Drainage contractors clear silt, sand and rubbish from road culverts and large sewers that stay under water. Today they send divers, or dam and pump the channel dry. They need a tethered, tracked dredging crawler robot that drives in from one end, loosens the deposit and pumps it out, with a power station and tether reel that stay on dry ground. One operator steers it by radio.

A small machine builder will make about 40 sets a year, each to a single customer's order. Customers ask for their own cameras or sensors on top, so these need level mounting places. The builder has a fabrication and machining shop, a paint line and an electrical bench. It buys from foundries, forges, moulders, rubber and plastics firms, and from hydraulic, electrical and drive stockists. The set should sell for about €75,000 and cost no more than €45,000 to make.

The water carries sharp sand, and the set is hosed down and stored outdoors. A stop button is needed on the station and on the transmitter.

| Need | Target or limit |
|---|---|
| Clear opening that the crawler passes | 800 mm wide, 1,000 mm high |
| Crawler mass, for a site crane | 400 kg at most |
| Tether length; water depth | 50 m; 10 m |
| Slurry output | 60 m³/h, lifted 14 m, solids to 16 mm |
| Travel speed when not dredging | 12 m/min at least |
| Customer's device on top | up to 5 kg |
| Station, over everything | 1,800 x 1,200 x 1,600 mm (width, depth, height) |
| Whole set, without fluids | 1,200 kg at most; station moved by forklift and by hand |
| Site supply | 400 V three-phase, 63 A socket, 25 kW at most |
| Duty | full output all shift, in air to 30 °C |
| Contractor's discharge hose | 3 inch cam-lock |

**Design reasoning**

**What the work asks for**

Lifting 60 m³/h by 14 m is 60/3600 x 1000 x 9.81 x 14 = 2.3 kW of water power. A small pump that passes stones wastes most of its input, so I plan for 8 kW at its shaft. Ten metres of water put 0.1 N/mm² on the hull. The other loads are the drag of the tether, silt packed in the head, and whatever jams the cutter.

**Power down the tether: oil or electricity**

Submersible electric motors would avoid hose losses. But each needs its own sealed housing, a jam overheats it, and mains voltage goes into the water. An oil motor of 23 cm³ weighs under 8 kg and can stall unharmed, so I choose oil.

The price is pressure. At 69 L/min the two 16 mm hose bores cost roughly 35 of the 160 bar. About 125 bar is left at the valves and 105 at the slurry pump's motor.

The station's 50 cm³ pump at 1,470 r/min gives 69 L/min after leakage: 56 for the slurry pump, 10 for the cutter, 3 for creeping forward. That is 69 x 160/600 = 18.4 kW, about 21 kW at the shaft, so a 22 kW motor drives it. It delivers only what the valves draw.

**Tracks inside 800 mm**

Motors outside the tracks would reach 290 + 150 = 440 mm from the middle, or 880 mm across. They therefore lie back to back between the tracks, and each carries its sprocket on its own bearings.

A track moves 600 mm per turn, so 25 r/min gives 15 m/min, from 8 L/min for both 160 cm³ motors. At 200 N m each pulls 200/0.0955 = 2.1 kN. Two exceed the grip of a 335 kg crawler, about 2 kN at a friction of 0.6, so the tracks slip before the motors stall. That torque needs 79 bar before losses. Lock valves hold the tracks.

The sprockets are laser-cut from 450 HB wear plate. Rollers and idlers run on 6202 bearings behind lip seals.

**A dry hull at ten metres**

Valves and electronics need a dry box that opens for service. An aluminium hull would be lighter, but weight is grip here, and 400 kg allows steel. Painted mild steel would be scoured bare, so frames, hull and hood are 304 stainless.

The 10 mm floor spans 512 mm. Even as a freely supported strip it sees 0.1 x 512²/8 x 6/10² = 197 MPa, just under the 210 MPa proof stress; the saddles and end walls help it. The 8 mm deck cover, between screw rows 270 mm apart, sees 85 MPa. At 4 mm it would see 342.

Sixteen screws draw the cover onto 4 mm spacers, which squeeze a 5 mm soft seal by 1 mm. Deck and body screws end in blind bosses, so none opens the hull. Four level tabs on the shoulders take the customer's devices, one of them by way of a post.

**Cutting, sucking and lifting in one head**

A 200 mm auger carries the deposit inward to a port. A motor in line with it would stick out beside the hood at silt level, and 100 cm³ at 125 bar gives only 199 N m before losses, against the 200 I want. A 13 to 19 tooth chain in an oil bath raises that to 291 and puts the motor above the silt. A relief valve guards against jams.

The pump could sit on the deck behind a suction hose. That hose would flex with every lift and clog first, so the pump stands on the hood and draws straight from a suction box. A grate with 16 mm openings protects passages of 20 mm.

The impeller's motor gives 23 x 105/(20π) = 38 N m before losses, against 35 needed at 2,300 r/min, which makes 8.4 kW. Losses take most of that margin. The impeller runs 0.7 mm above a replaceable wear plate, and shims take up wear.

One 40/25 cylinder lifts the head from -10 to +30 degrees by pulling. Its shortest lever, at the lowest position, is 171 mm. At 125 bar that gives 9.6 kN x 0.171 m = 1.6 kN m. The head and 30 kg of sludge need about 0.3; the rest breaks the head out of silt.

**Holding the tether without breaking it**

The reel's 0.37 kW motor and 100:1 worm give 140 N m, or 0.9 kN on the empty barrel, where the most tether is out. Dragging all of it, 72 kg and about 20 kg of oil, at a friction of 0.7 takes 0.6 kN. A clutch slips at 210 N m, so no more than 210/0.15 = 1.4 kN reaches the hoses.

On the crawler a passive arm swings 70 degrees each way. Its liners, pressed with 6 kN, hold about 6 x 2 x 0.25 = 3 kN. The fittings behind it carry no pull.

**A station to wheel and lift**

The reel stands beside the power unit. A motor lying on the tank would put the pump outside the oil, with a suction line to leak. Upright, the pump hangs in the oil and the motor ends 1,248 mm above the floor, below the roof. An air cooler sits behind a front grille.

The frame is welded 40 mm square tube. With its oil the station weighs about 815 kg. About two thirds of that rests on the two left castors, 272 kg each on a level floor; each carries 350. On rough ground one may be overloaded, so there the station goes by forklift, with the forks under its base. A doorsill can do the same, putting about half the weight, 408 kg, on one wheel, so castors for 500 kg each must replace these. Only 95 mm is free for them under their pads, and taller ones raise the whole station, for which the limit leaves 1,600 - 1,438 = 162 mm. Which castor it is, and the pads and tether run that go with it, are to be worked out.

**Forty sets a year**

This volume pays for no stamping tools. Nearly everything is laser-cut, folded, sawn or turned, then welded in jigs, and a customer's change is a new cutting file. The shape must allow straight folds and jig drilling.

Two pieces are cast. The pump casing is an iron ring open at both faces, which sand moulds without a core. The impeller's swept vanes would take long milling, so it is investment-cast in 420 and hardened. Motors, valves, cylinder, tracks, bearings, switchgear and radio are bought.

**Hoses and wires**

The tether holds pressure, return and leak-oil hoses and one cable. The cable has two 2.5 mm² cores and two data pairs, for commands and camera. At 9 A the cores drop 0.71 ohm x 9 = 6.4 V, so the station feeds 28 V. Hoses to the head hang in loops sized for the full lift.

**Building and servicing it**

Track frames are completed first and joined by the saddles. The hull goes on, and its hoses are tightened while it is empty; then the manifold slides in under the hatch. The head is built on the bench and pinned on. In the station, reel and power unit go in before the panels.

The grate slides out downward for cleaning. The second valve comes out only after one beside it.

**Check against the brief**

- Opening: width met, about 690 of 800 mm with the arm swung out. Height not shown: 760 of 1,000 mm, without the contractor's hose and the customer's device. The hose's bend is to be worked out.
- Crawler mass: about 335 kg, an estimate to be weighed.
- Tether: met, 50 m. Its clamped first turn stays on the reel.
- Depth: to be pressure-tested; only the floor and the deck cover are worked out above, and the shell and end walls must be first.
- Output and lift: missed if the 14 m is height alone, otherwise to be tested. 50 m of 3 inch hose takes about 9 m more, and the 156 mm impeller gives about 18 m at most. A stronger pump is to be worked out, once the buyer says what the 14 m includes. Solids: to be tested.
- Speed: met. The tracks give 15 m/min, or about 5.6 while dredging. Near the tether's end the reel sets the pace: at 10 r/min it would pay out only 10 x 2π x 0.15 = 9.4 m/min from its first layer. So the inverter is set to let the motor reach its 1,370 r/min, for 13.7 x 2π x 0.15 = 12.9 m/min, against 12.
- Device of 5 kg: to be tested on the post.
- Station: met, about 1,620 x 1,075 x 1,438 mm over inlet, knobs, swivelled brake pedals and eyes, within 1,800 x 1,200 x 1,600.
- Set: 1,010 kg, an estimate to be weighed. Moving the station by hand: missed across doorsills, for want of stronger castors; on level floors, to be tested.
- Supply: about 24 kW, to be tested.
- Duty: about 8.5 kW of heat from pump, hoses and valves over 0.22 kW/K puts the oil 39 K above the air, at 69 °C. The hydraulic motors' losses add at least 9.8 - 8.4 = 1.4 kW, or 6 K, and the water takes some away; to be tested, with a larger cooler if the oil gets too hot.
- Discharge coupling and two stop buttons: met.
- Hosing down and outdoor storage: not shown. The station's motors, slip ring and control box still need a stated protection class.
- Cost: not costed; to be priced against €45,000 before release. Laser-cut and folded work, only two castings, and catalogue drives serve it.

Weak spots still open: the hull displaces about 72 L, which takes 0.4 of the 2 kN of grip under water; tracks, frames and head displace some more. Whether the rest drags tether and discharge hose is to be worked out, with ballast if not. The valves see about 21.6 V at full load, the usual lower limit, and less once the hoses warm the cable, so it needs 4 mm² cores. The crawler hangs level only on a three-leg sling. Slung otherwise it may tip or slip, so each set includes that sling, rated for 400 kg, with its legs made to the length that the first crawler needs when it is weighed. Some head hoses bend close to their limit and may brush a lamp or the camera. Worn through, one sprays oil at up to 160 bar, so they need wear sleeves and wider loops, guided clear of both; their run is to be worked out.

The model below doesn't have the stronger castors, the new hose runs, the thicker cores or the sling yet. Castors, hoses, cores, the pump's lift, the grip under water, the sums for shell and end walls, the protection classes and the cost hold up its release; the sling's length waits for the first crawler.

design.py (build123d, millimetres) builds the pieces and their assembly, and ends with product, the parts list, where each made piece names the folder of its shop programs. Its other words: bodies: what moves as one, the first standing still; joins: how the copies of a body hold; joints: a tree, each at 0 in the pose drawn; stops: copies that meet at the end of a range; loops: pins that close a linkage; couples: gears, screws, belts and cables; cables: drawn only; order: each copy with the way it comes from, and how far; show: about six seconds of the product at work; bends: pressed aside as the other moves; digs: goes into the ground; yearly: how many are made in a year; spec: the ratings, loads, sizes and flows of such a product; drives: what moves each axis; tools: tool points with their payload; unit: two parts of one bought reducer or screw. Part 1 of 7:

FILE: design.py
"""Tethered hydraulic dredging crawler, with its power station and hose reel."""
import functools
import math

from build123d import *


def polar(r, angle, x=0.0, y=0.0):
    return x + r * math.cos(math.radians(angle)), y + r * math.sin(math.radians(angle))


def bolt_circle(d, count, start=0.0, x=0.0, y=0.0):
    return [polar(d / 2, start + k * 360 / count, x, y) for k in range(count)]


def corners(dx, dy, x=0.0, y=0.0):
    return [(x + i * dx / 2, y + j * dy / 2) for j in (-1, 1) for i in (-1, 1)]


def length(steps):
    return sum(step[1] for step in steps)


SIDES = (-1, 1)  # left, right
CLEAR = {3: 3.4, 4: 4.5, 5: 5.5, 6: 6.6, 8: 9, 10: 11, 12: 13.5, 16: 17.5}  # clearance holes
EDGE, CENTRE_D = 0.5, 5  # lead-in chamfer and centre hole of turned pieces
EDGE_BREAK = 0.4  # taken off the cut edges of panels, covers and guards, which are drawn square
G14, G38, G12, G34 = (13.2, 1.337), (16.66, 1.337), (20.955, 1.814), (26.44, 1.814)  # ISO 228 pipe threads: diameter, pitch
GLAND = (16, 1.5)  # thread of the cable glands
KEYS = {6: (6, 3.5, 2.8), 8: (7, 4, 3.3), 10: (8, 5, 3.3)}  # DIN 6885, by width: height, depth in the shaft, in the hub
B6202, B6205 = (15, 21.4, 35, 11), (25, 33.6, 52, 15)  # bore, inner ring, outside, width
SEAT_6202 = (B6202[2] - 0.015, 18.5)  # N7, for a bearing with C3 play and the lip seal before it
SEAT_6205 = B6205[2:]  # H7: the outer ring slides in
PLUG_THREAD, SEAL_RING_T = (10, 1), 1.5  # of the oil plugs; of the bonded seals under plugs and screws
G12_SEAL = (21.5, 28.6, 2.5)  # bonded seal G1/2: bore, outside, thickness
JOURNAL_6205 = B6205[0] + 0.01  # m5, ground

# ---- Crawler. Its sizes count from the floor under the sprockets' axis: x across, y forward.
CRAWLER_AT, CRAWLER_YAW = (2302, -405, 0), 2

# Tracks and running gear
TRACK_X, TRACK_W, TRACK_PITCH, TRACK_LINKS = 225, 150, 60, 35
AXLE_Z, WHEEL_R, CARCASS_R, SPROCKET_TEETH = 125, 90, 110, 10
WHEELBASE = (TRACK_LINKS - SPROCKET_TEETH) * TRACK_PITCH // 2
FRAME_T, FRAME_IN, FRAME_GAP, FRAME_H, FRAME_END_R = 8, 160, 114, 150, 84
FRAME_OUT = FRAME_IN + FRAME_T + FRAME_GAP
OUTER_START, IDLER_TRAVEL = 115, 30
ROLLER_D, ROLLER_YS = 78, (140, 270, 400, 530)
ROLLER_Z = AXLE_Z - WHEEL_R + ROLLER_D / 2
TIE_YS, TIE_T, TIE_Z = (200, 580), 12, (95, 185)
FORK_T, FORK_H, FORK_BACK, FORK_NOSE, FORK_PAD = 6, 50, 104, 16, (80, 44, 12)
TENSION_WINDOW = (505, 576, 92, 160, 10)  # behind the guard, for a spanner on the tension bolt and its nut
# Each wheel is packed with grease. Its lip seals face the sludge and run on the spacers, whose flanges keep grit off them; an O-ring seals each spacer on the axle
AXLE_HOLE, WHEEL_PLAY, SPACER_RING = 15.5, 1, (15, 1.5)  # the play is that of a wheel, and of the fork, across the frame
FORK_W = FRAME_GAP - WHEEL_PLAY
WHEEL_SPACER = ([(20, 8), (44, 3)], [(15.1, 9), (17.4, 2)])  # turned pieces: (diameter, length) outside, then inside
ROLLER = ([(ROLLER_D, 20), (38, 66), (ROLLER_D, 20)], [SEAT_6202, (28, 69), SEAT_6202])
IDLER_HUB = ([(49, 93)], [SEAT_6202, (28, 56), SEAT_6202])
ROLLER_AXLE = ([(B6202[0], FRAME_GAP + 2 * FRAME_T - 0.5)], [])  # for rollers and idlers: it lies in both frames, and its screws only keep it there
END_TAP = 20  # depth of the M8 thread in a shaft's end
IDLER_T, SPROCKET_T, SPROCKET_TIP_R = 20, 15, 106
SPROCKET_HUB = ([(56, 33.5), (89, 12), (50, 14.5)], [(32, 60)])
HUB_X, HUB_BOLTS = 172, bolt_circle(70, 4, 45)
HUB_WASHER = ([(44, 5)], [(9, 5)])
SAE_PILOT, SAE_BOLTS, SAE_T, SAE_GASKET_T = 82.55, 106.4, 18, 0.5  # SAE A flange of the orbital motors
TRAVEL_MOTOR_L, TRAVEL_NOSE_L = 150, 50
GUARD_X, GUARD_T, GUARD_Y, GUARD_Z = 303, 4, (-62, 855), (45, 225)
GUARD_BOLTS = [(170, 173), (335, 80), (549, 173)]
GUARD_HOLES = [(8, 116, 36), (102, 116, 36), (WHEELBASE, AXLE_Z, 24), (800, AXLE_Z, 24)]
GUARD_SPACER = ([(19, GUARD_X - FRAME_OUT - FRAME_T)], [(9, GUARD_X - FRAME_OUT - FRAME_T)])
SADDLE_YS, SADDLE_W, SADDLE_Z, SADDLE_TOP_W = (205, 620), 80, (110, 190), 280
SADDLE_BOLTS, BODY_BOLTS = corners(50, 50, 0, 150), corners(200, 50)
REAR_PLATE, REAR_PLATE_Y, REAR_PLATE_Z, REAR_BOLTS = (244, 63, 6), -120, 150, corners(190, 32)
REAR_LUG_X, REAR_LUG_END, REAR_BLOCK = (78, 145), -58, (20, 30, 15)

# Body
SHEET, BODY_Y, BODY_Z, BODY_HALF, ROOF_HALF, SLOPE = 4, (-2, 712), (285, 483), 262, 165, 40
SHOULDER_Z = BODY_Z[1] - (BODY_HALF - ROOF_HALF) * math.tan(math.radians(SLOPE))
SHELL_T, SHELL_R, END_T, FLOOR_T, FLOOR_TOP = 6, 9, 8, 10, 289  # flat walls that bear 10 m of water
REAR_FACE, FRONT_FACE, FLOOR_Z = BODY_Y[0] - END_T, BODY_Y[1] + END_T, FLOOR_TOP - FLOOR_T
HATCH_Y, HATCH, DECK, DECK_T, GASKET_T, GASKET_SQUEEZE = 362, (240, 610), (304, 696), 8, 2, 0.3
HATCH_WEB = 20  # left across the hatch, under the bail: it holds the shoulders apart under water, which spares the deck's screws
GASKET_FITTED = GASKET_T - GASKET_SQUEEZE
# The hatch's seal is a narrow strip of 40 Shore A. The screws draw the cover onto spacers, which squeezes it by 1 mm; the roof is straightened to 0.5 after welding
DECK_SEAL, DECK_SEAL_W, DECK_SEAL_T, DECK_SPACER = (258, 638), 9, 5, (5.3, 10, 4)
DECK_Z = BODY_Z[1] + DECK_SPACER[2]
FLOOR_BOSS, FLOOR_BOSS_TAP = ([(24, 26)], []), (10, 1.5, 15)  # blind, so that no screw opens the hull
DECK_BOSS, DECK_BOSS_TAP = ([(15, 18)], []), (5, 0.8, 11)
DECK_SCREWS = [(x, HATCH_Y + 130 * (k - 2.5)) for k in range(6) for x in (-135, -45, 45, 135) if abs(x) > 100 or k in (0, 5)]
TAB_YS, TAB_L, TAB_X, TAB_HOLES_X, TAB_HOLES = (45, 600), 104, (170, 255), 213, corners(50, 56)
POST_D, POST_WALL, POST_H, POST_OFFSET, POST_DISC, POST_FOOT = 32, 2, 243, 20, 100, (80, 76, 6)
BAIL_D, BAIL_WALL, BAIL_R, BAIL_Y, BAIL_Z, BAIL_HALF = 22, 4, 55, 272, 548, 215
# The crawler hangs level on a sling of three legs round its centre of mass: one choked in each bend of the bail, one shackled to the inner cylinder lug.
SHACKLE_AT, SHACKLE_HOLE = (742, 548), 18
HANDLE_D, HANDLE_WALL, HANDLE_R, HANDLE_HALF, HANDLE_REACH, HANDLE_Z, HANDLE_TILT = 25, 3, 50, 88, 105, 452, 20
PIPE_D, PIPE_WALL, PIPE_DOWN, PIPE_UP, PIPE_ELBOW_Y, PIPE_CLAMP_Y = 20, 2, 97, 42, 325, 440
PIPE_LEGS, PIPE_RISE, PIPE_R, ELBOW_REACH, PIPE_SOCKET = (150, 200), 18, 60, 48, 18
CLAMP, CLAMP_SCREWS, CLAMP_PAD_T = (30, 52, 22), 36, 20
S16, S20 = (24, 30, 12), (30, 36, 16)  # ISO 8434-1 couplings 16S and 20S: thread, nut across flats, bore
WELD_HOLE, LARGE_WELD_HOLE = S16[0] + 0.4, S20[0] + 1  # for the weld-in unions and elbows; beside the shell's bends the large one pulls a little oval
TETHER_PORTS, LEAK_PORT, REAR_GLANDS = [(-58, 390), (-4, 390)], (-31, 346), [(-96, 398), (34, 385), (96, 398)]
FRONT_PORTS, FRONT_GLANDS = [(-168, 388), (-133, 420), (70, 420)], [(-205, 385), (205, 385)]
LIFT_PORTS = [(-133, 352), (-45, 378)]
FLOOR_PORTS = [(x, 125) for x in (-130, -84, 84, 130)]
LAMP_D, LAMP_L, LAMP_FOOT, LAMP_DROP = 104, 105, 75, 40
REAR_LAMP, FRONT_LAMP, LAMP_BRACKET_W, LAMP_BRACKET_T = (145, -180, 478), (190, 830, 558), 40, 6
TRAY_T, TRAY_HALF, TRAY_Z, TRAY_Y, TRAY_NOSE_HALF = 6, 123, (320, 383), (-268, -205), 78
TRAY_PAD_HALF, TRAY_PAD_Y, TRAY_PAD_T = 75, (-235, -110), 10
RAIL_X, RAIL, RAIL_Y = 43, (24, 10), (160, 675)
# Valve manifold, with ISO 4401 size 03 faces
MANIFOLD, MANIFOLD_Y, STATION_PITCH, GALLERY, PORT_DEPTH = (100, 340, 60), 275, 48, (15, 42, 18), 17
STATIONS = [30 + STATION_PITCH * (k - 2) for k in range(5)]
VALVE_SCREWS, VALVE_AB, VALVE_PT, VALVE_PORT, PORT_LEAN = [(-21.5, -15.5), (19, -16.25), (19, 16.25), (-21.5, 15.5)], 8.75, 10.4, 7, 10
SERVICE_BORE, SERVICE_REACH = 11, 68  # long adapters bring the hoses' nuts out from under the coils, below the open hatch
SUPPLY_PORTS, SUPPLY_TURN = [(s * 28, -114) for s in SIDES], 20  # pressure and return, on top; each breaks into the side of its gallery
MANIFOLD_SCREWS = corners(2 * RAIL_X, 252, 0, STATIONS[2])
SANDWICH_H, VALVE_H = 40, 42
JUNCTION, JUNCTION_Y, JUNCTION_EARS = (130, 170, 60), 562, corners(2 * RAIL_X, 190)
BOARD, BOARD_R, BOARD_HOLES, BOARD_Z = (110, 140, 1.6), 3, corners(100, 130) + [(0, 0)], 12
PLUG_X, PLUG_YS = 18, (-53, -18, 18, 53)

# Tether arm: x along the arm from its pivot
ARM_Y, ARM_SWING, ARM_GAP, ARM_Z, ARM_L, ARM_TAIL, ARM_FLARE = -205, 70, 78, (388, 462), 345, 100, (28, 30)
ARM_FOOT_Z, ARM_FOOT_T = TRAY_Z[0] + TRAY_T + 2, 8
ARM_STOP, ARM_STOP_R = ([(15, 15)], []), 55
ARM_LID_X, ARM_LID_T, ARM_LID_SCREWS, ARM_LID_HOLE = (170, 330), 3, [(202, 440), (294, 440)], (318, 28)
LID_STRAP = (116, 20, 2)
# Under the lid, two screws in a welded bridge press a plate on the split liners: 6 kN at 6 N m each, which holds 3 kN wet and can be taken up again
LINER_XS, LINER_T, LINER_H, LINER_SQUEEZE, LINER_GRIP, LINER_CHANNEL, LINER_STOP = (208, 228, 248), 20, 19, 2, 1, (20, 25), (12, (-42, 14), 5)
CLAMP_X, HOSE_Z = LINER_XS[1] + LINER_T / 2, ARM_Z[0] + SHEET + LINER_H
PRESS_PLATE, PRESS_Z, BRIDGE, BRIDGE_Z, PRESS_SCREWS, PRESS_SCREW_L = (59, ARM_GAP - 1, 8), HOSE_Z + LINER_H - LINER_SQUEEZE, (40, ARM_GAP, 12), 444, [(0, -20), (0, 20)], 25
# In the mouth a shoe above and a lip below keep the hoses to a radius of 100, from 25 degrees down to 55 up; cable and leak oil hose lie between them, unloaded
MOUTH_X, MOUTH_R, SHOE_T, SHOES, LIP_FLAT, LIP_TURN = LINER_XS[-1] + LINER_T, 87, 25, 3, 20, 25
ARM_PIN, ARM_WASHER = ([(19.9, 10.6), (35, 12)], []), (50, 20.4, 2)
HOSE_D, LEAK_D, CORD_D, LINER_HOLES = 26, 15, 9, [(-21, HOSE_Z), (21, HOSE_Z), (0, HOSE_Z + 7.5), (0, HOSE_Z - 4.5)]  # pressure, return, cable, leak oil
ARM_TIES, ARM_TIE = [(15, 452), (319, 452), ARM_LID_SCREWS[1]], (10, 1.5)  # bolts through a tube from cheek to cheek: diameter and wall; the last two carry the shoe

HINGE, LIFT, LIFT_RANGE = (790, 300), 10, (-10, 30)
LUG_T, ARM_X, LIFT_ARM_T, PIN_D, LUG_R = 10, 205, 15, 20, 24
CYLINDER_X, CYLINDER_BASE, CYLINDER_EYE = -88, (775, 585), (1088, 273)
ARM_BUSH = ([(25.08, LIFT_ARM_T)], [(PIN_D, LIFT_ARM_T)])  # a reamer is run through again once it is pressed in
HINGE_SPAN, CYLINDER_SPAN = LIFT_ARM_T + 2 + 2 * LUG_T, 27 + 2 * LUG_T
HINGE_PIN, CYLINDER_PIN = [([(48, 5), (19.93, span + 2)], []) for span in (HINGE_SPAN, CYLINDER_SPAN)]
KEEPER_R = 17.5  # a screw through its head keeps each pin in, and from turning
HOOD_HALF, HOOD_BACK, HOOD_TOP, HOOD_BROW, HOOD_VISOR, SIDE_T = 250, 960, 225, 1140, 55, 6
HOOD_PORT, FLUSH_AT, SPILL_Y, SPILL_H, BAFFLE = (106, 128, 96), (-215, 1090), 1130, 120, 46
GRATE, GRATE_HOLE, GRATE_PITCH, GRATE_COUNT, GRATE_SCREWS = (170, 144, 6), 16, 22, (5, 6), corners(146, 100)  # finer than the pump's passages; the flights sweep it
AUGER, AUGER_D, AUGER_PITCH, AUGER_TUBE, AUGER_HALF, FLIGHT_START, AUGER_BOLT_X = (1075, 110), 200, 100, (60, 5), 224, 18, 199
AUGER_PLUG, STUB_X, CROSS_HOLE = ([(49.9, 50)], [(24, 50)]), 176, 10.2
CHAIN_HUB_L, CHAIN_MID, CHAIN_ROWS, CHAIN_BORES, AUGER_KEY_L = 37, 20.5, 16.6, (30, 25), 32
# The drive bearing locates the auger both ways, between the stub's collar and a circlip behind a square-edged ring. It runs in the chain's oil; the idle one floats, in grease under its cap
STUB_END, AUGER_FLOAT, BEARING_CAP_T = (23.95, 48), 0.8, 4
CIRCLIP_GROOVE, CIRCLIP_T, SUPPORT_RING = (23.9, 1.3), 1.2, (25.2, 33, 2)  # DIN 471 for 25 mm
BEARING_LAND = B6205[3] + SUPPORT_RING[2]
IDLE_STUB = ([STUB_END, (JOURNAL_6205, 38 + AUGER_FLOAT)], [])
DRIVE_STUB = ([STUB_END, (JOURNAL_6205, 38 + GASKET_FITTED - BEARING_LAND - CIRCLIP_GROOVE[1]), CIRCLIP_GROOVE, (JOURNAL_6205, BEARING_LAND), (33, BEARING_CAP_T + 1), (CHAIN_BORES[0], CHAIN_HUB_L)], [])
CARTRIDGE, CARTRIDGE_BOLTS = ([(64, 30), (96, 6)], [(40, 15), (36, 6), SEAT_6205]), bolt_circle(80, 4, 45)
CHAIN_PITCH, CHAIN_TEETH, CHAIN_SPAN, CHAIN_ANGLE = 15.875, (19, 13), 189.3, 112  # 10B-2 in an oil bath; its 40 links would be taut at 189.9
CHAIN_TRAVEL = (-1, 4)  # the motor slides so far in slots, to set the slack and take up wear; sealing nuts keep the oil in
CASE_SPAN = round(CHAIN_SPAN + CHAIN_TRAVEL[1])
CHAIN_HUB_X, AUGER_MOTOR_X = STUB_X + length(DRIVE_STUB[0][:-1]), HOOD_HALF - SAE_GASKET_T
AUGER_MOTOR, AUGER_MOTOR_L = polar(CHAIN_SPAN, CHAIN_ANGLE, *AUGER), 135
# The chain's connecting link (ISO 606) has its clip toward the cover
CASE_R, CASE_T, CASE_W, CASE_RIM_R, CASE_RIM_T, CASE_SCREW_R, CASE_PLUGS = 65, 3, 49, 80, 6, 73, (64, 104)  # one plug lets oil in or out, the other air
CASE_SCREWS = [polar(CASE_SCREW_R, angle, x) for x, angles in ((0, (90, 150, 210, 270)), (CASE_SPAN / 2, (90, 270)), (CASE_SPAN, (-90, -30, 30, 90))) for angle in angles]
CASE_COVER_Z = CASE_W + CASE_RIM_T + GASKET_FITTED
# Slurry pump, about its own axis
PUMP_Y, SUMP, SUMP_Z, PLATE_T, INLET_D = 915, (116, 95), 24, 10, 80
# The casing is a ring, faced on both sides, between a wear plate and the cover. Washers in its gaskets stop their squeeze, so the stack is metal on metal
WEAR_Z, WEAR_T, GASKET_STOP = HOOD_TOP + PLATE_T, 10, (8.4, 16, 1.6)
CASING_Z, CASING_H, CASING_WALL, CASING_BOSS, DRAFT = WEAR_Z + WEAR_T + GASKET_STOP[2], 57, 9, 16, 1.5
VOLUTE = [((-2, -2), 101), ((-2, 2), 105), ((5, 2), 112)]  # centre and radius of each quarter: 20 mm from the vanes at the cutwater, and more from there on
OUTLET, OUTLET_R, OUTLET_LEAN, OUTLET_TOWARD = (127, 76), 38, 15, 145  # the lean takes the discharge hose past the camera at full lift
CASING_BOLTS = [(40, 128), (158, 121), (179, 58), (113, 20), (76, -86), (-88, -78), (-98, 74)]
COVER_Z = CASING_Z + CASING_H + GASKET_STOP[2]
# Shims between the shaft's shoulder and the impeller set the vanes 0.5 to 1 mm over the wear plate; more of them take up wear
SHAFT_SHOULDER_Z, IMPELLER_SHIM, SHIMS = COVER_Z - 4, (20, 28, 0.5), 3
IMPELLER_D, IMPELLER_H, SHROUD_T, VANES, VANE_T, IMPELLER_HUB, IMPELLER_TOP = 156, 54, 7, 4, 6, (36, 29), SHAFT_SHOULDER_Z - SHIMS * IMPELLER_SHIM[2]
PUMP_SHAFT, PUMP_SHAFT_Z, PUMP_KEYS = ([(20, 28), (JOURNAL_6205, 59), (29, 12), (JOURNAL_6205, 15), (20, 27)], []), SHAFT_SHOULDER_Z - 28, (12, 128)
# The housing is filled with oil to its plug, which wets the face seal from behind and the open bearings. An O-ring seals each end, and a vent lets the air out from round the seal.
PUMP_HOUSING = ([(118, 16), (76, 97), (118, 22)], [(56, 1.5), (48, 21.5), (36, 7), (52, 98), (80.05, 4.3), (83.2, 2.7)])
HOUSING_RING, PILOT_RING, OIL_LEVEL, SEAL_VENT = (52, 2), (80, 2), 122, (5, 11)
PUMP_BOLTS = bolt_circle(100, 4, 45)  # ISO 3019-2 flange, pilot 80
SLEEVE_PLAY = 0.2  # under the motor's pilot, so that its flange seats on the housing; the sleeve is faced to suit the motor where less than 0.1 is left
PUMP_SLEEVE = ([(51.8, 42), (49, 14 - SLEEVE_PLAY)], [(44, 56 - SLEEVE_PLAY)])
COUPLING, IMPELLER_WASHER = ([(33, 53.5)], [(20, 53.5)]), ([(29, 4)], [(9, 4)])
PUMP_SPACER, SLEEVE_HOLE = ([(51.8, 12)], [(44, 12)]), (6, 47)
PUMP_MOTOR_Z, MOTOR_BEND, MOTOR_NECK = COVER_Z + PLATE_T + 135, 25, 70
TRANSMITTER_AT, TRANSMITTER = (42, 172), (206, 146, 100)

# ---- Station. Its sizes count from the floor under its front left corner.
WIDTH, DEPTH, BASE_Z, TOP_Z, TUBE, TUBE_WALL, CAP_T = 1500, 1000, 105, 1385, 40, 4, 10
MID_X, STUB_POST_X, SILL_Z, REAR_SILL_Z, CROSS_XS = 640, 755, 428, 470, (320, 1080)
DECK_TOP = BASE_Z + TUBE
PANEL_T, PANEL_Z = 2, 195
RIVET_HOLE, RIVET_HEAD, RIVET_L = 11, 14, 14  # M8 rivet nuts with a countersunk head
TOP_SCREWS = [53, 318, 585]
LEFT_SCREWS, MID_SCREWS, SILL_SCREWS, RIGHT_SCREWS = [1309 - 248 * k for k in range(5)], [1306 - 265 * k for k in range(4)], [714, 1072, 1430], [271]
SIDE_SCREWS, FOOT_YS, ROOF_SCREWS = [120, 500, 880], (270, 730), [200, 560]
GRILLE, GRILLE_RINGS, GRILLE_SPOKES, GRILLE_BAR = (331, 481), [(22, 70), (79, 89), (99, 109), (119, 129), (139, 152)], 8, 10
GAUGE, GAUGE_HOLE, GAUGE_NOTCH, GAUGE_Y, STOP_AT = (518, 727), 62, 7, 58, (240, 1150)
LOUVRE, LOUVRE_AT, LOUVRE_STEP, LOUVRE_COUNT = (85, 14), (528, 1281), (115, 45), (4, 12)
CASTOR_AT, CASTOR_PLATE, CASTOR_HOLES, CASTOR_D, CASTOR_TRAIL = (60, 60), (120, 120, 10), corners(80, 60), 76, 16
BOX, BOX_AT, BOX_FRONT, BOX_MARGIN, DOOR_GAP, BOX_SCREWS = (490, 400, 200), (337, 1070), -22, 22, 3, (-180, 180)
BOX_PLAY, BOX_SHIM = 3, (35, 30)  # the box stands on the lower rail; slotted shims fill what is left under the upper one
DOOR_T, REBATE_T, DOOR_LAP, FOAM_T, FOAM_SQUEEZE = 3, 3, 10, 3, 1
BOX_FRONT_T = DOOR_T + FOAM_T - FOAM_SQUEEZE
DOOR_DEVICES, DEVICE_HOLE = [(-122 + 57.5 * k, z) for z in (32, -35) for k in range(5)], 22.5
LOCK_AT, LOCK_REACH = (172, -8), 48
DOOR_HINGES, DOOR_PIVOT, DOOR_SWING = (-110, 110), (16, 12), 90  # the pivot lies beside the opening and behind the front
BOX_GLANDS, BOX_GLAND_Y = [(-180, 32), (-122, 32)] + [(-76 + 32 * k, 16) for k in range(7)] + [(228, 16)], 126  # place and thread
MOUNT, MOUNT_T = (460, 350, 22), 4
# Switchgear: middle, width, height and depth
SWITCHGEAR = {"isolator": (-174, 108, 72, 85, 75), "phase relay": (86, -15, 23, 85, 90), "safety relay": (58, -15, 23, 85, 100),
              "supply": (65, 108, 85, 85, 105), "receiver": (167, 108, 110, 85, 55), "contactor": (-120, -15, 45, 85, 100),
              "overload": (-180, -15, 45, 85, 90), "inverter": (178, -45, 85, 145, 105), "terminals": (-35, -130, 320, 45, 55), "branch": (-47, 108, 54, 85, 75),
              "breaker": (-106, 108, 54, 85, 100), "timer": (20, -15, 23, 85, 90), "control": (1, 108, 32, 85, 100)}
CONTACTOR_STEP = 50
REEL_X, REEL_Y, REEL_Z, REEL_D, REEL_GAP, RIM, RIM_WALL = 1060, 480, 820, 710, 568, 30, 2
DISC_HOLES, DISC_HOLE = bolt_circle(540, 4, 60), 14
BARREL_D, BARREL_WALL = 275, 5  # the tether's compact hoses bend to a radius of 75
BARREL_WINDOW, WINDOW_ANGLES, WINDOW_R = (85, 255), (-30, 40), 15  # at each end, along the barrel and round it: every joint inside is made up through one
BEAM_Z, BRACKET_T, BRACKET_R, BRACKET_W, BRACKET_REACH, BRACKET_SCREWS = 701, 12, 21, 260, 103, 224
BEAM_SLEEVE = ([(18.8, TUBE)], [(CLEAR[10], TUBE)])
BEARING_HALF = (WIDTH - MID_X + TUBE / 2) / 2 - BRACKET_REACH
REEL_HUB, REEL_SHAFT_X = ([(89, 40)], [(35.1, 40)]), REEL_GAP / 2 - 36
UNION_THREAD, UNION_TAP_HOLE, REEL_BORE = (*G34, 16), (24.65, 24), 18.5  # ISO 1179 ports G3/4, for studs with a captive seal
DRIVE_SHAFT, UNION_SHAFT = [([(35, size)], [UNION_TAP_HOLE, (REEL_BORE, size - 2 * UNION_TAP_HOLE[1]), UNION_TAP_HOLE]) for size in (240, 102)]
REDUCER_W, WORM_CENTRE, WORM_FLANGE, REDUCER_SCREWS = 112, 75, 112, [(-56, -48), (56, -48)]
LIMITER = (66, 18)  # the disc springs and ring nut that set the reducer's slip clutch to 210 N m: diameter, length
# Reducer and unions ride on the reel's shafts. Rubber bushes take the reducer's torque, and a loose fork each union's
STOP_SLEEVE, MOUNT_BUSH, UNION_STOP_R = ([(16, 16)], [(9, 16)]), ([(32, 2), (24, BRACKET_T / 2)], [(16, 2 + BRACKET_T / 2)]), 44
LONG_SLEEVE = ([(16, 40)], [(9, 40)])  # it reaches past the ring nut
# Two saddles clamp the first turn to the barrel, so that it stays wound and no pull reaches the pipes inside
HOSE_SADDLE, SADDLE_T, SADDLE_FOOT, SADDLE_AT, SADDLE_ANGLES, SADDLE_SCREWS = (70, HOSE_D - 2, 30), 3, 29, 194, (75, 255), (-52, 52)
HOSE_ENDS, HOSE_END_R, HOSE_END_ANGLE, FITTING_ANGLES = (195, 140, 102), 116, -12, (-130, -70)  # pressure, return and leak oil, in the right window
GUIDE_X, GUIDE_Y, GUIDE_ZS, GUIDE_D, GUIDE_L, GUIDE_TOP, GUIDE_W = (689, 1418), 65, (618, 480), 52, 713, 645, 95
TANK_X, TANK_Y, TANK_Z, TANK_T, TANK_RIM, LID_T = (60, 600), (240, 900), (155, 612), 3, 32, 10
LID_Z = TANK_Z[1] + FRAME_T + GASKET_FITTED
DRAIN_AT, DRAIN_BOSS, DRAIN_HOSE_D, DRAIN_CLIP_AT = (780, 183), (40, 15), 18, (870, 590)  # the hose is stowed with its end above the oil
LID_SCREWS = [(x, y) for x in (78, 330, 582) for y in (258, 570, 882) if (x, y) != (330, 570)]
POWER_AT, POWER_BOLTS, BELL_HOLE = (270, 590), bolt_circle(300, 4, 45), 250  # IEC 180 flange
RELIEF_AT, FILTER_AT, FILLER_AT, LEVEL_AT, LEAK_AT = (490, 330), (510, 800), (130, 830), (370, 310), (545, 705)
COOLER_Y, COOLER_FEET = 96, [(-150, -30), (150, -30)]


# ---- Sketch and feature helpers
def holes(points, d):
    with Locations(*points):
        Circle(d / 2, mode=Mode.SUBTRACT)


def shape(*points):
    """A closed outline through (x, y) or (x, y, corner radius)."""
    with BuildSketch() as s:
        Polygon(*[p[:2] for p in points], align=None)
        for p in points:
            if len(p) > 2:
                fillet(s.vertices().sort_by_distance((p[0], p[1], 0))[0], p[2])
    return s.sketch


def field(x0, x1, y0, y1, r=0):
    return shape(*[(x, y, r) if r else (x, y) for x, y in ((x0, y0), (x1, y0), (x1, y1), (x0, y1))])


def folded(points, t, r=None):
    """The section of a folded sheet: its metal lies left of the line through the points, with inner radius r."""
    r, line = r or t, [Vector(*p) for p in points]
    ways = [(b - a).normalized() for a, b in zip(line, line[1:])]
    near, far = [], []
    for k, p in enumerate(line):
        a, b = ways[max(k - 1, 0)], ways[min(k, len(ways) - 1)]
        q = p + Vector(-a.Y - b.Y, a.X + b.X) * (t / (1 + a.dot(b)))
        radii = [(), ()] if k in (0, len(line) - 1) else [(r + t,), (r,)][::1 if a.cross(b).Z > 0 else -1]
        near.append((p.X, p.Y, *radii[0]))
        far.append((q.X, q.Y, *radii[1]))
    return shape(*near, *far[::-1])


def contour(steps, bore=False):
    """(radius, z) along a row of turned steps, with a chamfer at each end and on each shoulder that a tool reaches from an end."""
    points, z, sign = [], 0, -1 if bore else 1
    size = [sign * d for d, _ in steps]
    for k, (d, length) in enumerate(steps):
        for end, beyond in ((0, size[:k][::-1]), (1, size[k + 1:])):
            pair = [(d / 2, z + end * length)]
            if not beyond or max(beyond) < size[k] - 3 * EDGE:
                pair = [(d / 2 - sign * EDGE, z + end * length), (d / 2, z + end * length + EDGE * (1 - 2 * end))][::1 - 2 * end]
            points += pair
        z += length
    return points


def half_section(outside, inside=()):
    """The half section of a turned piece that stands on z = 0."""
    bore = contour(inside, True) if inside else [(0, 0), (0, length(outside))]
    return Plane.XZ * shape(*contour(outside), *bore[::-1])


def drill(point, way, d, depth, tip=False):
    """Takes a hole out of the piece in hand, with or without the drill's point."""
    with Locations(Plane(origin=point, z_dir=way)):
        Cylinder(d / 2, depth, align=UP, mode=Mode.SUBTRACT)
    if tip:
        with Locations(Plane(origin=Vector(point) + Vector(way).normalized() * depth, z_dir=way)):
            Cone(d / 2, 0, d / 2 / math.tan(math.radians(59)), align=UP, mode=Mode.SUBTRACT)


def tapped(point, way, d, depth, pitch):
    """A blind thread, and the tap drill's hole beyond it."""
    drill(point, way, d, depth)
    drill(point, way, round(d - pitch, 1), depth + 3 * pitch, tip=True)


def boss(point, way, d, height):
    with Locations(Plane(origin=point, z_dir=way)):
        Cylinder(d / 2, height, align=UP)


def hexagon(point, way, flats, height, mode=Mode.ADD):
    extrude(Plane(origin=point, z_dir=way) * shape(*bolt_circle(flats / math.cos(math.pi / 6), 6)), height, dir=way, mode=mode)


def block(x0, x1, y0, y1, z0, z1, mode=Mode.ADD):
    with Locations(((x0 + x1) / 2, (y0 + y1) / 2, (z0 + z1) / 2)):
        Box(abs(x1 - x0), abs(y1 - y0), abs(z1 - z0), mode=mode)


def keyseat(d, width, size, z, mode=Mode.SUBTRACT):
    """A round-ended keyway on the +x side of a shaft along z, or the key that lies in it."""
    height, depth, _ = KEYS[width]
    with BuildSketch(Plane.YZ.offset(d / 2 - depth)) as s:
        with Locations((0, z)):
            SlotOverall(size, width, rotation=90)
    extrude(s.sketch, height, mode=mode)


def keyway(d, width, z0, z1):
    block(0, d / 2 + KEYS[width][2], -width / 2, width / 2, z0, z1, Mode.SUBTRACT)


def turned(outside, inside=()):
    with BuildPart() as p:
        revolve(half_section(outside, inside), Axis.Z)
    return p.part


def bent_tube(points, d, wall, r):
    """A tube along a flat line with bends of one radius."""
    with BuildPart() as p:
        with BuildLine() as line:
            FilletPolyline(*points, radius=r)
        with BuildSketch(Plane(origin=points[0], z_dir=Vector(points[1]) - Vector(points[0]))):
            Circle(d / 2)
            Circle(d / 2 - wall, mode=Mode.SUBTRACT)
        sweep(path=line.wire())
    return p.part


UP = (Align.CENTER, Align.CENTER, Align.MIN)
X, Y, Z = Vector(1, 0, 0), Vector(0, 1, 0), Vector(0, 0, 1)
O = Vector(0, 0, 0)


# ---- Undercarriage
def make_inner_frame():
    with BuildPart() as p:
        with BuildSketch():
            with Locations((WHEELBASE / 2, AXLE_Z)):
                SlotCenterToCenter(WHEELBASE, FRAME_H)
            with Locations((0, AXLE_Z)):
                Circle(FRAME_END_R)
            holes([(0, AXLE_Z)], SAE_PILOT + 0.25)
            holes(bolt_circle(SAE_BOLTS, 2, 90, 0, AXLE_Z), CLEAR[12])
            holes([(y, ROLLER_Z) for y in ROLLER_YS], AXLE_HOLE)
            holes([(y + u, z) for y in SADDLE_YS for u, z in SADDLE_BOLTS], 8)
            with Locations((WHEELBASE - IDLER_TRAVEL / 6, AXLE_Z)):
                SlotCenterToCenter(IDLER_TRAVEL, AXLE_HOLE, mode=Mode.SUBTRACT)
        extrude(amount=FRAME_T)
    return p.part


def make_outer_frame():
    with BuildPart() as p:
        with BuildSketch():
            add(field(OUTER_START, WHEELBASE, AXLE_Z - FRAME_H / 2, AXLE_Z + FRAME_H / 2))
            with Locations((WHEELBASE, AXLE_Z)):
                Circle(FRAME_H / 2)
                with Locations((-IDLER_TRAVEL / 6, 0)):
                    SlotCenterToCenter(IDLER_TRAVEL, AXLE_HOLE, mode=Mode.SUBTRACT)
            holes([(y, ROLLER_Z) for y in ROLLER_YS], AXLE_HOLE)
            holes(GUARD_BOLTS, 8)
            add(field(*TENSION_WINDOW), mode=Mode.SUBTRACT)
        extrude(amount=FRAME_T)
    return p.part


def make_frame_tie():
    """It sets the frames' gap, and is welded in with bars through their axle holes."""
    with BuildPart() as p:
        with BuildSketch():
            add(field(-FRAME_GAP / 2, FRAME_GAP / 2, *TIE_Z))
            holes([(0, AXLE_Z)], 12)  # for the tension bolt
        extrude(amount=TIE_T)
    return p.part


def make_rear_block():
    with BuildPart() as p:
        Box(*REAR_BLOCK, align=UP)
    return p.part


def make_rear_lug():
    with BuildPart() as p:
        section = folded([(REAR_LUG_X[0], 0), (REAR_LUG_X[1], 0), (REAR_LUG_X[1], REAR_LUG_END - REAR_PLATE_Y)], REAR_PLATE[2], 9)
        extrude(section, REAR_PLATE[1] / 2, both=True)
        for x, z in REAR_BOLTS[1::2]:
            drill((x, 0, z), Y, CLEAR[10], REAR_PLATE[2])
    return p.part


def make_rear_plate():
    with BuildPart() as p:
        with BuildSketch():
            RectangleRounded(*REAR_PLATE[:2], 2)
            holes(REAR_BOLTS, CLEAR[10])
        extrude(amount=REAR_PLATE[2])
    return p.part


def make_saddle_web():
    half, top, (z0, z1) = FRAME_IN - FRAME_T, SADDLE_TOP_W / 2, SADDLE_Z
    with BuildPart() as p:
        with BuildSketch():
            right = [(half, z0), (half, z1), (top, z1, 4), (top, FLOOR_Z - FRAME_T)]
            add(shape(*right, *[(-q[0], *q[1:]) for q in right[::-1]]))
            with Locations((0, z1 + 5)):
                SlotOverall(190, 80, mode=Mode.SUBTRACT)
        extrude(amount=FRAME_T)
    return p.part


def make_saddle_end():
    with BuildPart() as p:
        with BuildSketch():
            add(field(-SADDLE_W / 2, SADDLE_W / 2, *SADDLE_Z, 4))
            holes(SADDLE_BOLTS, CLEAR[8])
        extrude(amount=FRAME_T)
    return p.part


def make_saddle_top():
    with BuildPart() as p:
        with BuildSketch():
            RectangleRounded(SADDLE_TOP_W, SADDLE_W, 4)
            holes(BODY_BOLTS, CLEAR[10])
        extrude(amount=FRAME_T)
    return p.part


def make_road_roller():
    return turned(*ROLLER)


def make_roller_axle():
    with BuildPart() as p:
        revolve(half_section(*ROLLER_AXLE), Axis.Z)
        tapped(O, Z, 8, END_TAP, 1.25)
        tapped(Z * length(ROLLER_AXLE[0]), -Z, 8, END_TAP, 1.25)
    return p.part


def make_wheel_spacer():
    return turned(*WHEEL_SPACER)


def make_idler_hub():
    return turned(*IDLER_HUB)


def make_idler_disc():
    with BuildPart() as p:
        with BuildSketch():
            Circle(WHEEL_R)
            holes([(0, 0)], IDLER_HUB[0][0][0] + 0.4)
            holes(bolt_circle(116, 6), 34)
        extrude(amount=IDLER_T)
    return p.part


def make_idler_fork():
    half = FORK_W / 2
    with BuildPart() as p:
        extrude(folded([(-half, FORK_NOSE), (-half, -FORK_BACK), (half, -FORK_BACK), (half, FORK_NOSE)], FORK_T, 9), FORK_H / 2, both=True)
        drill(-X * half, X, AXLE_HOLE, FORK_W)
    return p.part


def make_fork_pad():
    """The tension bolt pushes on it."""
    with BuildPart() as p:
        Box(*FORK_PAD, align=UP)
    return p.part


def make_drive_sprocket():
    with BuildPart() as p:
        with BuildSketch():
            Circle(WHEEL_R)
            with PolarLocations(0, SPROCKET_TEETH, start_angle=90):
                add(shape((WHEEL_R - 4, -13), (SPROCKET_TIP_R, -6, 3), (SPROCKET_TIP_R, 6, 3), (WHEEL_R - 4, 13)))
            holes([(0, 0)], SPROCKET_HUB[0][2][0] + 0.3)
            holes(HUB_BOLTS, CLEAR[8])
            holes(bolt_circle(128, 5, 90), 26)
        extrude(amount=SPROCKET_T)
    return p.part


def make_sprocket_hub():
    with BuildPart() as p:
        revolve(half_section(*SPROCKET_HUB), Axis.Z)
        for x, y in HUB_BOLTS:
            drill((x, y, SPROCKET_HUB[0][0][1]), Z, 8, SPROCKET_HUB[0][1][1])
        keyway(32, 10, 0, length(SPROCKET_HUB[0]))
    return p.part


def make_hub_washer():
    return turned(*HUB_WASHER)


def make_track_guard():
    (y0, y1), (z0, z1) = GUARD_Y, GUARD_Z
    with BuildPart() as p:
        with BuildSketch():
            add(shape((y0, z0 + 40, 20), (y0 + 35, z0, 20), (y1 - 35, z0, 30), (y1, z0 + 80, 60), (y1 - 90, z1, 80), (y0, z1, 15)))
            holes(GUARD_BOLTS, CLEAR[8])
            for y, z, d in GUARD_HOLES:
                holes([(y, z)], d)
        extrude(amount=GUARD_T)
    return p.part


def make_guard_spacer():
    return turned(*GUARD_SPACER)


# ---- Body
BODY_SECTION = [(BODY_HALF, BODY_Z[0]), (BODY_HALF, SHOULDER_Z), (ROOF_HALF, BODY_Z[1]), (-ROOF_HALF, BODY_Z[1]), (-BODY_HALF, SHOULDER_Z), (-BODY_HALF, BODY_Z[0])]
BODY_R = 5


def shoulder(side, down, y):
    """The plane on a shoulder, so far down its slope; its x points forward."""
    run, drop = polar(down, SLOPE)
    across, up = polar(1, 90 - SLOPE)
    return Plane(origin=(side * (ROOF_HALF + run), y, BODY_Z[1] - drop), x_dir=Y, z_dir=(side * across, 0, up))


def make_body_shell():
    with BuildPart() as p:
        extrude(Plane.XZ.offset(-BODY_Y[0]) * folded(BODY_SECTION, SHELL_T, SHELL_R), BODY_Y[1] - BODY_Y[0], dir=Y)
        with BuildSketch(Plane.XY.offset(BODY_Z[1])):
            for span in ((HATCH_Y - HATCH[1] / 2, BAIL_Y - HATCH_WEB / 2), (BAIL_Y + HATCH_WEB / 2, HATCH_Y + HATCH[1] / 2)):
                add(field(-HATCH[0] / 2, HATCH[0] / 2, *span, 20))
            with Locations(*DECK_SCREWS):
                Circle(CLEAR[5] / 2)
        extrude(amount=-SHELL_T, mode=Mode.SUBTRACT)
        for side in SIDES:
            port = shoulder(side, PIPE_DOWN, PIPE_ELBOW_Y)
            drill(port.origin, -port.z_dir, LARGE_WELD_HOLE, SHELL_T)
    return p.part


def make_body_floor():
    with BuildPart() as p:
        with BuildSketch():
            add(field(SHELL_T - BODY_HALF, BODY_HALF - SHELL_T, *BODY_Y))
            holes([(x, y + v) for y in SADDLE_YS for x, v in BODY_BOLTS], CLEAR[10])
            holes(FLOOR_PORTS, WELD_HOLE)
        extrude(amount=FLOOR_T)
    return p.part


def blind_boss(steps, tap):
    """It is welded all round, over a screw's hole in the hull."""
    with BuildPart() as p:
        revolve(half_section(*steps), Axis.Z)
        tapped(O, Z, tap[0], tap[2], tap[1])
    return p.part


def make_floor_boss():
    return blind_boss(FLOOR_BOSS, FLOOR_BOSS_TAP)


def make_deck_boss():
    return blind_boss(DECK_BOSS, DECK_BOSS_TAP)


def end_wall(*rows):
    with BuildPart() as p:
        with BuildSketch():
            add(shape(*[(x, z, SHELL_R + SHELL_T) if z > BODY_Z[0] else (x, z) for x, z in BODY_SECTION]))
            for points, d in rows:
                holes(points, d)
        extrude(amount=END_T)
    return p.part


def make_rear_wall():
    return end_wall((TETHER_PORTS, LARGE_WELD_HOLE), ([LEAK_PORT], WELD_HOLE), (REAR_GLANDS, GLAND[0]))


def make_front_wall():
    return end_wall((FRONT_PORTS + LIFT_PORTS, WELD_HOLE), (FRONT_GLANDS, GLAND[0]))


def make_floor_rail():
    with BuildPart() as p:
        with BuildSketch():
            add(field(-RAIL[0] / 2, RAIL[0] / 2, *RAIL_Y, 3))
            holes([(0, MANIFOLD_Y + y) for _, y in MANIFOLD_SCREWS[::2]] + [(0, JUNCTION_Y + y) for _, y in JUNCTION_EARS[::2]], 6)
        extrude(amount=RAIL[1])
    return p.part


def make_deck_gasket():
    with BuildPart() as p:
        with BuildSketch():
            with Locations((0, HATCH_Y)):
                RectangleRounded(*DECK_SEAL, 4)
                RectangleRounded(*[size - 2 * DECK_SEAL_W for size in DECK_SEAL], 10, mode=Mode.SUBTRACT)
            with Locations(*DECK_SCREWS):
                Circle(DECK_SPACER[1] / 2 + 6)  # ears, which hold it on the spacers
            holes(DECK_SCREWS, DECK_SPACER[1])
        extrude(amount=DECK_SEAL_T)
    return p.part


def make_deck_cover():
    with BuildPart() as p:
        with BuildSketch():
            with Locations((0, HATCH_Y)):
                RectangleRounded(*DECK, 4)
        extrude(amount=DECK_T)
        with Locations(*[(x, y, DECK_T) for x, y in DECK_SCREWS]):
            CounterSinkHole(CLEAR[5] / 2, 11.2 / 2, counter_sink_angle=90)
    return p.part


def make_shoulder_tab():
    """A level pad for a camera or a post; its two cheeks stand on the shoulder."""
    (x0, x1), half, depth = TAB_X, TAB_L / 2, 60
    on_slope = lambda drop: (ROOF_HALF + drop / math.tan(math.radians(SLOPE)), -drop)
    with BuildPart() as p:
        extrude(Plane.YZ.offset(x0) * folded([(half, -depth), (half, 0), (-half, 0), (-half, -depth)], SHEET, BODY_R), x1 - x0, dir=X)
        cheek = shape((x1, 0), (x1, -14), on_slope(50), on_slope(14), (on_slope(14)[0], 0))
        keep = extrude(Plane.XZ * cheek, half, both=True, mode=Mode.PRIVATE) + Pos((x0 + x1) / 2, 0, -SHEET / 2) * Box(x1 - x0, TAB_L - 2 * (SHEET + BODY_R) - 8, SHEET, mode=Mode.PRIVATE)
        add(keep, mode=Mode.INTERSECT)
        with BuildSketch():
            with Locations((TAB_HOLES_X, 0)):
                SlotOverall(44, 20, rotation=90)
                with Locations(*TAB_HOLES):
                    Circle(CLEAR[6] / 2)
        extrude(amount=-SHEET, mode=Mode.SUBTRACT)
    return p.part


def make_post_foot():
    with BuildPart() as p:
        with BuildSketch():
            RectangleRounded(*POST_FOOT[:2], 5)
            holes(TAB_HOLES, CLEAR[6])
            holes([(POST_OFFSET, 0)], 14)
        extrude(amount=POST_FOOT[2])
    return p.part


def round_tube(d, wall, size):
    with BuildPart() as p:
        with BuildSketch():
            Circle(d / 2)
            Circle(d / 2 - wall, mode=Mode.SUBTRACT)
        extrude(amount=size)
    return p.part


def make_post_tube():
    return round_tube(POST_D, POST_WALL, POST_H)


def make_post_disc():
    with BuildPart() as p:
        with BuildSketch():
            Circle(POST_DISC / 2)
            holes([(0, 0)], 16)
            holes(bolt_circle(72, 4, 45), CLEAR[8])
        extrude(amount=SHEET)
    return p.part


BAIL_TURN = 180 - 90 + SLOPE
BAIL_CORNER = BAIL_HALF + BAIL_R * math.tan(math.radians(BAIL_TURN / 2))
BAIL_LEG = shoulder(1, 0, 0).to_local_coords(Vector(BAIL_CORNER, 0, BAIL_Z)).Z
BAIL_FOOT = polar(BAIL_LEG, -BAIL_TURN, BAIL_CORNER, 0)
BAIL_LINE = [(-BAIL_FOOT[0], BAIL_FOOT[1]), (-BAIL_CORNER, 0), (BAIL_CORNER, 0), BAIL_FOOT]
HANDLE_LINE = [(-HANDLE_HALF, 0), (-HANDLE_HALF, HANDLE_REACH), (HANDLE_HALF, HANDLE_REACH), (HANDLE_HALF, 0)]
PIPE_LINE = [(0, 0), (PIPE_LEGS[0], 0), polar(PIPE_LEGS[1], PIPE_RISE, PIPE_LEGS[0], 0)]


def make_lifting_bail():
    return bent_tube(BAIL_LINE, BAIL_D, BAIL_WALL, BAIL_R)


def make_tow_handle():
    return bent_tube(HANDLE_LINE, HANDLE_D, HANDLE_WALL, HANDLE_R)


def make_oil_pipe():
    return bent_tube(PIPE_LINE, PIPE_D, PIPE_WALL, PIPE_R)


def make_clamp_pad():
    with BuildPart() as p:
        with BuildSketch():
            RectangleRounded(*CLAMP[:2], 3)
            holes(bolt_circle(CLAMP_SCREWS, 2, 90), 6)
        extrude(amount=CLAMP_PAD_T)
    return p.part

def lamp_bracket(reach, drop):
    """The lamp stands on z = 0, so far from the wall at x = 0."""
    with BuildPart() as p:
        extrude(Plane.XZ * folded([(reach + 18, 0), (0, 0), (0, -drop)], LAMP_BRACKET_T, SHELL_R), LAMP_BRACKET_W / 2, both=True)
        drill((reach, 0, 0), -Z, CLEAR[8], LAMP_BRACKET_T)
    return p.part


def make_rear_lamp_bracket():
    return lamp_bracket(REAR_FACE - REAR_LAMP[1] - LAMP_FOOT, 50)


def make_front_lamp_bracket():
    return lamp_bracket(FRONT_LAMP[1] - LAMP_FOOT - FRONT_FACE, 92)


def make_hinge_lug():
    y, z = HINGE
    with BuildPart() as p:
        with BuildSketch():
            add(shape((FRONT_FACE, FLOOR_TOP), polar(LUG_R, 260, y, z), polar(LUG_R, 50, y, z), (FRONT_FACE, z + 65)))
            with Locations(HINGE):
                Circle(LUG_R)
            holes([HINGE], PIN_D)
            holes([(y - KEEPER_R, z)], 6)
        extrude(amount=LUG_T)
    return p.part


def make_cylinder_lug():
    """It spans the front wall, and hands the cylinder's force to roof and floor."""
    y, z = CYLINDER_BASE
    with BuildPart() as p:
        with BuildSketch():
            add(shape((FRONT_FACE, FLOOR_TOP), (FRONT_FACE + 18, FLOOR_TOP), (y + 2, z - 110, 40), (y - 8, z - 45, 10), (y - 8, z - 20), (y, z + LUG_R - 2), (FRONT_FACE, z + LUG_R - 2, 25)))
            with Locations(CYLINDER_BASE):
                Circle(LUG_R - 2)
            holes([CYLINDER_BASE], PIN_D)
            holes([SHACKLE_AT], SHACKLE_HOLE)
            holes([(y - KEEPER_R, z)], 6)
        extrude(amount=LUG_T)
    return p.part


def make_tether_tray():
    (z0, z1), (nose, wing) = TRAY_Z, TRAY_Y
    with BuildPart() as p:
        section = folded([(-TRAY_HALF, z1), (-TRAY_HALF, z0), (TRAY_HALF, z0), (TRAY_HALF, z1)], TRAY_T, 9)
        extrude(Plane.XZ.offset(-wing) * section, REAR_FACE - wing, dir=Y)
        flat = TRAY_HALF - TRAY_T - 9 - 4
        extrude(Plane.XY.offset(z0) * shape((-flat, wing), (-TRAY_NOSE_HALF, nose, 15), (TRAY_NOSE_HALF, nose, 15), (flat, wing)), TRAY_T, dir=Z)
        with BuildSketch(Plane.XY.offset(z0)):
            with Locations((0, ARM_Y)):
                Circle(CLEAR[10] / 2)
            with BuildLine(mode=Mode.PRIVATE) as stop:
                CenterArc((0, ARM_Y), ARM_STOP_R, 90 - ARM_SWING, 2 * ARM_SWING)
            SlotArc(stop.edge(), ARM_STOP[0][0][0] + 0.4)
        extrude(amount=TRAY_T, mode=Mode.SUBTRACT)
    return p.part


def make_tray_pad():
    """Under the tray, it takes the arm's tilting moment."""
    with BuildPart() as p:
        with BuildSketch():
            add(field(-TRAY_PAD_HALF, TRAY_PAD_HALF, *TRAY_PAD_Y, 15))
            holes([(0, ARM_Y)], CLEAR[10])
            holes([polar(ARM_STOP_R, 90 + k * ARM_SWING, 0, ARM_Y) for k in (-1, 0, 1)], 12)  # they drain the stop's slot
        extrude(amount=TRAY_PAD_T)
    return p.part


def manifold_holes():
    """Each hole as mouth, way, diameter, depth, and the pitch and depth of its thread."""
    (w, l, h), (gx, gz, gd), lean, rows = MANIFOLD, GALLERY, math.radians(PORT_LEAN), []
    for s in SIDES:
        for end in SIDES:
            rows.append(((s * gx, end * l / 2, h - gz), (0, -end, 0), gd, l / 2 + 2, None))
            rows.append(((s * gx, end * l / 2, h - gz), (0, -end, 0), G12[0], 22, (G12[1], 17)))
        for y in STATIONS:
            rows.append(((0, y + s * VALVE_PT, h), (s * math.sin(lean), 0, -math.cos(lean)), VALVE_PORT, gz + 2, None))
            rows.append(((s * VALVE_AB, y, h), (0, 0, -1), VALVE_PORT, PORT_DEPTH + 2, None))
            rows.append(((s * w / 2, y, h - PORT_DEPTH), (-s, 0, 0), G38[0], 18, (G38[1], 14.5)))
            rows.append(((s * w / 2, y, h - PORT_DEPTH), (-s, 0, 0), SERVICE_BORE, w / 2 - VALVE_AB, None))
    for x, y in SUPPLY_PORTS:
        rows += [((x, y, h), (0, 0, -1), gd, gz + 6, None), ((x, y, h), (0, 0, -1), G12[0], 22, (G12[1], 17))]
    rows += [((x, y + v, h), (0, 0, -1), 5, 13, (0.8, 10)) for y in STATIONS for x, v in VALVE_SCREWS]
    return rows + [((x, y, h), (0, 0, -1), CLEAR[6], h + 2, None) for x, y in MANIFOLD_SCREWS]


def tap_drill(d, pitch):
    return round(d - pitch, 1) if d < 14 else round(2 * (d - pitch)) / 2


def drilled(d, depth, thread):
    """What a drill and its tap take out, from z = 0 onward."""
    r = (tap_drill(d, thread[0]) if thread else d) / 2
    mouth = [(d / 2, -1), (d / 2, thread[1]), (r, thread[1])] if thread else [(r, -1)]
    with BuildPart() as p:
        revolve(Plane.XZ * shape((0, -1), *mouth, (r, depth), (0, depth + r / math.tan(math.radians(59)))), Axis.Z)
    return p.part


def make_valve_manifold():
    bores = [Plane(origin=mouth, z_dir=way).location * drilled(*sizes) for mouth, way, *sizes in manifold_holes()]
    with BuildPart() as p:
        Box(*MANIFOLD, align=UP)
        add(bores, mode=Mode.SUBTRACT)
    return p.part


def make_driver_board():
    with BuildPart() as p:
        with BuildSketch():
            RectangleRounded(*BOARD[:2], BOARD_R)
            holes(BOARD_HOLES, 3.2)
        extrude(amount=BOARD[2])
    return p.part


# ---- Tether arm
def arm_cheek(side):
    (z0, z1), y = ARM_Z, ARM_GAP / 2
    with BuildPart() as p:
        line = [(-ARM_TAIL, y), (ARM_L, y), polar(ARM_FLARE[0], ARM_FLARE[1], ARM_L, y)]
        extrude(Plane.XY.offset(ARM_FOOT_Z) * folded(line, SHEET, BODY_R), z1 - ARM_FOOT_Z, dir=Z)
        outline = shape((-ARM_TAIL, ARM_FOOT_Z), (12, ARM_FOOT_Z), (62, z0, 15), (ARM_L + 50, z0), (ARM_L + 50, z1), (0, z1, 20), (-ARM_TAIL, ARM_FOOT_Z + 24, 12))
        extrude(Plane.XZ * outline, 2 * y, both=True, mode=Mode.INTERSECT)
        for x, z in ARM_LID_SCREWS[:1] + ARM_TIES:
            drill((x, y, z), Y, CLEAR[6], SHEET)
        if side < 0:
            mirror(about=Plane.XZ, mode=Mode.REPLACE)
    return p.part


def make_near_cheek():
    return arm_cheek(1)


def make_far_cheek():
    return arm_cheek(-1)


def make_arm_floor():
    with BuildPart() as p:
        extrude(field(75, MOUTH_X + LIP_FLAT - 2, -ARM_GAP / 2, ARM_GAP / 2), SHEET)
    return p.part


def make_arm_foot():
    with BuildPart() as p:
        with BuildSketch():
            add(shape((5 - ARM_TAIL, -ARM_GAP / 2), (35, -ARM_GAP / 2, 20), (35, ARM_GAP / 2, 20), (5 - ARM_TAIL, ARM_GAP / 2)))
            holes([(0, 0)], PIN_D)
            holes([(-ARM_STOP_R, 0)], ARM_STOP[0][0][0] + 0.2)
        extrude(amount=ARM_FOOT_T)
    return p.part


def make_arm_stop():
    return turned(*ARM_STOP)


def make_arm_tie():
    return round_tube(*ARM_TIE, ARM_GAP)


def make_liner_stop():
    """It keeps the liners and their plate in place, and takes a screw of the lid."""
    with BuildPart() as p:
        with BuildSketch():
            add(field(*LINER_STOP[1], -LINER_STOP[0] / 2, LINER_STOP[0] / 2))
            holes([(0, 0)], 6)
        extrude(amount=LINER_STOP[2])
    return p.part


def make_arm_lid():
    half, top = ARM_GAP / 2 + SHEET + ARM_LID_T, ARM_Z[1] + 2 * ARM_LID_T
    with BuildPart() as p:
        section = folded([(half, top - 42), (half, top), (-half, top), (-half, top - 42)], ARM_LID_T)
        extrude(Plane.YZ.offset(ARM_LID_X[0]) * section, ARM_LID_X[1] - ARM_LID_X[0], dir=X)
        for x, z in ARM_LID_SCREWS[:1] + ARM_TIES[1:]:
            drill((x, -half, z), Y, CLEAR[6], 2 * half)
        with BuildSketch(Plane.XY.offset(top)):
            with Locations(*[(x, 0) for x, _ in ARM_LID_SCREWS]):
                SlotOverall(22, 9)
            with Locations(ARM_LID_HOLE):
                Circle(3)
        extrude(amount=-ARM_LID_T, mode=Mode.SUBTRACT)
    return p.part


def make_lid_strap():
    with BuildPart() as p:
        with BuildSketch():
            with Locations((sum(x for x, _ in ARM_LID_SCREWS) / 2, ARM_LID_SCREWS[0][1])):
                RectangleRounded(*LID_STRAP[:2], 2)
            holes(ARM_LID_SCREWS, CLEAR[6])
        extrude(amount=LID_STRAP[2])
    return p.part


def make_hose_liner():
    """One half, below the hoses' middle. It grips the two large hoses; the cable and the leak oil hose lie free in the channel between them."""
    with BuildPart() as p:
        with BuildSketch():
            add(field(-ARM_GAP / 2, ARM_GAP / 2, -LINER_H, 0))
            holes([(y, 0) for y, _ in LINER_HOLES[:2]], HOSE_D - LINER_GRIP)
            RectangleRounded(*LINER_CHANNEL, 4, mode=Mode.SUBTRACT)
        extrude(amount=LINER_T)
    return p.part


def make_press_plate():
    with BuildPart() as p:
        with BuildSketch():
            RectangleRounded(*PRESS_PLATE[:2], 2)
        extrude(amount=PRESS_PLATE[2])
    return p.part


def make_clamp_bridge():
    """With the liners out, the hoses pass under it with their ends on."""
    with BuildPart() as p:
        with BuildSketch():
            Rectangle(*BRIDGE[:2])
            holes(PRESS_SCREWS, 10)
        extrude(amount=BRIDGE[2])
    return p.part


def make_mouth_shoe():
    """One of the leaves that are pressed side by side on to the ties. Its back takes the pull of the upper liners."""
    low = HOSE_Z + HOSE_D / 2 + 0.5
    with BuildPart() as p:
        with BuildSketch() as s:
            with Locations((MOUTH_X, low + MOUTH_R)):
                Circle(MOUTH_R)
            add(field(MOUTH_X, MOUTH_X + MOUTH_R, low - 1, ARM_Z[1] + ARM_LID_T - 0.5), mode=Mode.INTERSECT)
            fillet(s.vertices().sort_by(Axis.X)[-1], 3)
            holes(ARM_TIES[1:], ARM_TIE[0] - 0.1)
        extrude(amount=SHOE_T)
    return p.part


def make_mouth_lip():
    """It laps the floor, and its edge takes the pull of the lower liners."""
    inner, z = MOUTH_R - SHEET, ARM_Z[0] + SHEET
    reach = inner * math.tan(math.radians(LIP_TURN / 2))
    corner = (MOUTH_X + LIP_FLAT + reach, z)
    with BuildPart() as p:
        extrude(Plane.XZ * folded([(MOUTH_X, z), corner, polar(reach + SHEET, -LIP_TURN, *corner)], SHEET, inner), ARM_GAP / 2, both=True)
    return p.part


def make_arm_pin():
    with BuildPart() as p:
        revolve(half_section(*ARM_PIN), Axis.Z)
        drill(O, Z, 10, length(ARM_PIN[0]))
    return p.part


def make_thrust_washer():
    with BuildPart() as p:
        with BuildSketch():
            Circle(ARM_WASHER[0] / 2)
            holes([(0, 0)], ARM_WASHER[1])
        extrude(amount=ARM_WASHER[2])
    return p.part


# ---- Head
HOOD_LINE = [(HOOD_BROW + HOOD_VISOR, HOOD_TOP - HOOD_VISOR), (HOOD_BROW, HOOD_TOP), (HOOD_BACK, HOOD_TOP), (HOOD_BACK, 6)]
